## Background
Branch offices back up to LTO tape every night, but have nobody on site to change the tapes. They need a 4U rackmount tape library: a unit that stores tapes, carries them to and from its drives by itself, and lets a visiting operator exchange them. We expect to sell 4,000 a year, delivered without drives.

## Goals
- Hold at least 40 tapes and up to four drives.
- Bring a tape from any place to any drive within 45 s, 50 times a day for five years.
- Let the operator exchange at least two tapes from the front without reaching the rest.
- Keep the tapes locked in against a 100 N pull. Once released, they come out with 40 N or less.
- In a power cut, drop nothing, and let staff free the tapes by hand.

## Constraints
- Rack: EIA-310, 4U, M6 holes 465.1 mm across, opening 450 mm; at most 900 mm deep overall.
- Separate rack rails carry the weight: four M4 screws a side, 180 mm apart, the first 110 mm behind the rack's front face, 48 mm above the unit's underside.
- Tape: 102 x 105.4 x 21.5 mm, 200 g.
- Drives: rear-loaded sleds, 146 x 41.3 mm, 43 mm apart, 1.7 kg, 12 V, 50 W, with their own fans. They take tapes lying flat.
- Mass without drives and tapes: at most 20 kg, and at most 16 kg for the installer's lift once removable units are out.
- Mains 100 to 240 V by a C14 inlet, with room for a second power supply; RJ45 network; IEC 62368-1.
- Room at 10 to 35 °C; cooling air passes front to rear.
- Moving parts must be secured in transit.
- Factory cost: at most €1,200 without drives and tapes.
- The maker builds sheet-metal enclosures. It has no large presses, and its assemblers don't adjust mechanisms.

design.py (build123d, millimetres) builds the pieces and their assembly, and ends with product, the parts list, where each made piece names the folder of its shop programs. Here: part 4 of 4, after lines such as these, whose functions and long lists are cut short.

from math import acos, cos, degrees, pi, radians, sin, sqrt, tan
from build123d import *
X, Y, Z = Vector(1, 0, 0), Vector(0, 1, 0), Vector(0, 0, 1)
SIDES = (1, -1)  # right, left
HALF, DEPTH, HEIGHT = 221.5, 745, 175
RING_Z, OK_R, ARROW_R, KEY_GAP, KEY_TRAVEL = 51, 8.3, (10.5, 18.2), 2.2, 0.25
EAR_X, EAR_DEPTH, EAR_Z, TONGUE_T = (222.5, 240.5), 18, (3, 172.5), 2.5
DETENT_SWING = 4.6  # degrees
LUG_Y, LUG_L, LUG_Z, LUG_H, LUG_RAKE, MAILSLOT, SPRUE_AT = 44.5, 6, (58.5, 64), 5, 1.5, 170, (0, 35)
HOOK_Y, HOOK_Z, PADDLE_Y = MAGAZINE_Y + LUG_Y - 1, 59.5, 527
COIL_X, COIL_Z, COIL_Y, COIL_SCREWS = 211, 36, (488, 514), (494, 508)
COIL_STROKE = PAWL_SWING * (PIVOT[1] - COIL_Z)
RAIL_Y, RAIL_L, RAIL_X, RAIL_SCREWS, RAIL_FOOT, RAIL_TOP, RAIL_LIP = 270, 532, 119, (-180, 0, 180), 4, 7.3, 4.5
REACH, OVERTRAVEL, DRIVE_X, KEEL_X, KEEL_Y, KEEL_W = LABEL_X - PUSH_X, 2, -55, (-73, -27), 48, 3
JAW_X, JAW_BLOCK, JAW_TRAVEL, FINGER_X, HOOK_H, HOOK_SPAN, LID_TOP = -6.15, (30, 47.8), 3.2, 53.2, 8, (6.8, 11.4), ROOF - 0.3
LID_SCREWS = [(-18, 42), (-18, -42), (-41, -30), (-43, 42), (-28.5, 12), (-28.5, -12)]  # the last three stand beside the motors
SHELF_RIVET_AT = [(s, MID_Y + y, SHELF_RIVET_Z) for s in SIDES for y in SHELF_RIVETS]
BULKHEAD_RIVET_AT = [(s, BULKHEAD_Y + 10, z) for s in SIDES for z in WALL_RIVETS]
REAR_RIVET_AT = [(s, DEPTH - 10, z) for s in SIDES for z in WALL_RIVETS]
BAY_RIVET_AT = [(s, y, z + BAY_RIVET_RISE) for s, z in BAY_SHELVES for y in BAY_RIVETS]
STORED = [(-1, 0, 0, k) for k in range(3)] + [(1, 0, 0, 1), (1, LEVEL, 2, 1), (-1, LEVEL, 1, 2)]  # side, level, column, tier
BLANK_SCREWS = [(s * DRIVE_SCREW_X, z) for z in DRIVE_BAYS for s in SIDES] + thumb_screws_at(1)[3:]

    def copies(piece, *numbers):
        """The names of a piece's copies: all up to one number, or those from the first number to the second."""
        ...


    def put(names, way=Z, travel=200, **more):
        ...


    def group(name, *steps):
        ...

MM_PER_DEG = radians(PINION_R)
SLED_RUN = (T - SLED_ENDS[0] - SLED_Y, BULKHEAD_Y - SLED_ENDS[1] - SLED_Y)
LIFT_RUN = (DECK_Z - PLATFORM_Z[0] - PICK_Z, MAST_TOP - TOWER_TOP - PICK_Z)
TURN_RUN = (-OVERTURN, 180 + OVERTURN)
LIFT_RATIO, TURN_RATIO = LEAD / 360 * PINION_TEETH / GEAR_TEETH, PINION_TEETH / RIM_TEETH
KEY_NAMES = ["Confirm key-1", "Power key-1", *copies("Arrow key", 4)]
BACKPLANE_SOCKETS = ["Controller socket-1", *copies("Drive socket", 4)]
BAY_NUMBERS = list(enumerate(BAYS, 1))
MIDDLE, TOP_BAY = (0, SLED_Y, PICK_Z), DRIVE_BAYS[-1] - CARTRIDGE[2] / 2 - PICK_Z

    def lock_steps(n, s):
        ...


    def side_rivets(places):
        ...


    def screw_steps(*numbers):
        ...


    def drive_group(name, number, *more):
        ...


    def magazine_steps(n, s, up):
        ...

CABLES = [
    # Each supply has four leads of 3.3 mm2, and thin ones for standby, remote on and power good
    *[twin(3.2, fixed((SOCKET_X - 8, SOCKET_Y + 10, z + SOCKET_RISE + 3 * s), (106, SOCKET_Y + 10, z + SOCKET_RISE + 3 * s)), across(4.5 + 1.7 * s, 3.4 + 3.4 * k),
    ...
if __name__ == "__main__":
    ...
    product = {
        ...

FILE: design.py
        "springs": [{"copy": f"Pawl spring-{n}", "from": ["frame", (s * COIL_X, COIL_Y[1], COIL_Z + up)], "to": [f"pawl {n}", (s * COIL_X, PADDLE_Y, COIL_Z + up)]}
                    for n, (s, up) in BAY_NUMBERS],
        "cables": [lead for pair in CABLES for lead in pair],
        "carries": [{"on": [f"Magazine-{n}"], "newtons": 24} for n, _ in BAY_NUMBERS],
        "order": [
            put("Chassis-1"), put("Position strip-1"), put("Sled rail-1"), put(copies("Rail screw", 3), Z, 10),
            put("Front wall-1"), put(copies("Floor rivet", 4), Z, 10), put("Grommet-5", Y, 10),
            group("panel", put("Panel board-1"), *[put([f"Key switch-{n}", f"Key switch button-{n}"], -Y, 10) for n in range(1, 7)], put("Display pad-1", -Y, 10)),
            group("bezel", put("Bezel-1"), put([*KEY_NAMES, "Light pipe-1", "Display-1"], Y, 40), put("@panel", Y, 40), put(copies("Panel screw", 4), Y, 10)),
            put("@bezel", -Y, 20), put(copies("Bezel screw", 4), Y, 15),
            *lock_steps(1, 1), *lock_steps(2, -1),
            *[put(f"Shelf-{n}", path=[-s * X * 3, Z * 100]) for n, s in enumerate(SIDES, 1)], *side_rivets(SHELF_RIVET_AT), put(copies("Shelf rivet", 2), Y, 10),
            *lock_steps(3, 1), *lock_steps(4, -1),
            group("bulkhead", put("Bulkhead-1"), put(copies("Bulkhead standoff", 4), -Y, 10), put(copies("Grommet", 4), Y, 10)),
            put("@bulkhead", path=[Y * 60, Z * 200]), put(copies("Floor rivet", 5, 8), Z, 10), *side_rivets(BULKHEAD_RIVET_AT), put(copies("Shelf rivet", 3, 4), -Y, 10),
            group("supply bay", put("Supply bay-1"), put(copies("Bay shelf", 2), -Y, 220), put(copies("Divider rivet", 4), -X, 10)),
            group("controller bay", put("Controller bay-1"), put("Earth stud-1", -Y, 15), put("Lock grommet-1", Y, 10), put("Pin grommet-1", Y, 10), put("Controller shelf-1", -Y, 220),
                  put(copies("Divider rivet", 5, 6), X, 10)),
            group("backplane", put("Backplane-1"), put(BACKPLANE_SOCKETS, Y, 20)),
            put("@backplane", Y, 20), put(copies("Backplane screw", 4), Y, 10), put(copies("Supply socket", 2), Y, 10), put(copies("Socket screw", 4), Y, 25),
            put("@supply bay", Y, 220), put("@controller bay", Y, 220), put(copies("Bulkhead rivet", 2), -Y, 10), *side_rivets(REAR_RIVET_AT + BAY_RIVET_AT),
            put("Earth washer-1", Y, 15), put("Earth nut-1", Y, 15),
            drive_group("grip", 5), drive_group("slider", 4), drive_group("turn", 3),
            *[group(f"bracket {n}", put(f"Motor bracket-{n}"), put(copies("Bracket nut", 2 * n - 1, 2 * n), -Y, 5)) for n in (1, 2)],
            *[drive_group(name, n, put(f"@bracket {n}", -Z, 50), put(copies("Motor screw", 2 * n - 1, 2 * n), -Z, 10)) for n, name in enumerate(("lift", "sled"), 1)],
            group("slider", put("Slider-1"), put("Jaw-1", Z, 30), put("@grip drive", Z, 30), put("Jaw-2", Z, 30), put("@slider drive", Z, 30),
                  put(["Barcode reader-1", "Cartridge sensor-1"], Z, 30), put("Slider lid-1", Z, 10), put(copies("Lid screw", len(LID_SCREWS)), Z, 10)),
            group("picker", put("Platform-1"), put("Lead nut-1", -Z, 20), put("Tower ring-1", -Z, 10),
                  *[put([f"Lift rail-{n}", f"Lift carriage-{n}"], Y, 20) for n in (1, 2)], put(copies("Carriage screw", 8), -Y, 10),
                  put("Picker tray-1", Z, 30), put("Pivot pin-1", Z, 30), put("Pivot clip-1", path=[-X * 7, -Z * 5]),
                  put("@turn drive", Z, 30), put(copies("Turn motor screw", 2), Z, 20), put("@slider", Z, 30),
                  put(f"Cartridge-{len(STORED) + 1}", Z, 30), put("Picker top-1", Z, 10), put(copies("Top screw", 4), Z, 10)),
            group("robot", put("Sled-1"), put(copies("Mast standoff", 2), -X, 10), put(copies("Glide", 2), -Z, 10), put("Foot bush-1", Z, 10), put("Head bush-1", -Z, 10),
                  put("@lift drive", -Y), put("@sled drive", -Y), put(copies("Bracket screw", 4), Y, 10), put("Lift gear-1", -Y, 30),
                  put("Position sensor-1", Z, 10), put("Position sensor screw-1", Z, 10), put("Robot board-1", X, 50), put(copies("Robot board screw", 2), X, 10),
                  put("@picker", -Y), put(copies("Lift rail screw", 10), -Y, 10), put("Lead screw-1", Z, 175), put("Thrust clip-1", -X, 14)),
            # The robot goes into the finished case from above, and comes out so once the rack is unscrewed
            put("@robot", path=[-X * (RAIL_LIP + 0.4), Z * 200]), put("Floor rack-1", path=[Z * 1.9, -X * 6.5, Z * 7.3, -X * 2, -Y * 560]), put(copies("Rack screw", 3), Z, 15),
            group("controller board", put("Controller board-1"), put(["Controller plug-1", "Network jack-1"], Z, 10)),
            group("controller", put("Controller tray-1"), put(copies("Tray standoff", 4), -Z, 10), *screw_steps(4, 5), put("@controller board", -Y, 30),
                  put(copies("Controller screw", 4), Z, 10)),
            group("supply", put(["Power supply-1", "Mains inlet-1", "Supply fan-1"]), *screw_steps(1, 2, 3)),
            put("@controller", Y), put("@supply", Y), *[put(name, Y, 20) for name in (*copies("Drive blank", 4), "Supply blank-1")], put(copies("Blank screw", len(BLANK_SCREWS)), Y, 10),
            put("Shipping lock-1", Y), put("Release pin-1", Y, 260), put("Right ear-1", X, 20), put(copies("Ear screw", 4), X, 10), put("Left ear-1", -X, 20), put(copies("Ear screw", 5, 8), -X, 10),
            put("Cover-1", Z, 30), put(copies("Cover screw", 8), Z, 10),
            *[step for n, (s, up) in BAY_NUMBERS for step in magazine_steps(n, s, up)],
        ],
        "show": [
            {"light": True, "move": {"key 1": KEY_TRAVEL}, "seconds": 0.3},
            {"move": {"key 1": 0, "release 2": COIL_STROKE}, "seconds": 0.2},
            {"move": {"magazine 2": MAILSLOT, "detent": DETENT_SWING}, "seconds": 1},
            {"move": {"slider motor": REACH / MM_PER_DEG}, "seconds": 0.8},
            {"move": {"slider motor": 0}, "seconds": 0.8},
            {"move": {"detent": 0, "turn motor": 90 / TURN_RATIO, "sled motor": SLED_RUN[1] / MM_PER_DEG, "lift motor": TOP_BAY / LIFT_RATIO}, "seconds": 1.4},
            {"move": {"slider motor": REACH / MM_PER_DEG}, "seconds": 0.8},
            {"move": {"magazine 2": 0}, "seconds": 0.8},
            {"move": {"release 2": 0}, "seconds": 0.2},
        ],
        "spec": {
            "size": [2 * EAR_X[1], 800, HEIGHT], "grams": 17700, "volts": 230, "watts": 312,  # grams: without drives and cartridges; watts: the rating with every bay filled
            "mates": [["Right ear-1", "rack 19 4U"], ["Mains inlet-1", "C14"], ["Network jack-1", "RJ45 jack"]],
            "swap": {"pull": [0, -1, 0], "grip": "Magazine front-2", "release": "release 2", "tools": False},
            "work": [{"drive": f"{name} motor", "by": "motor", "out": out, "travel": round(run[1] - run[0]), "newtons": load, "rated": rated}
                     for name, out, run, load, rated in (("sled", "sled", SLED_RUN, 8, 110), ("lift", "lift", LIFT_RUN, 10, 20), ("turn", "turn", TURN_RUN, 150, 45),
                                                         ("slider", "slider", (0, REACH), 11, 180), ("grip", "jaw 1", (0, JAW_TRAVEL), 5, 120))],
            "air": {"in": [0, -1, 0], "watts": 80, "rise": 12},  # the supply's loss at full load, robot and boards; each drive brings its own fan
        },
    }
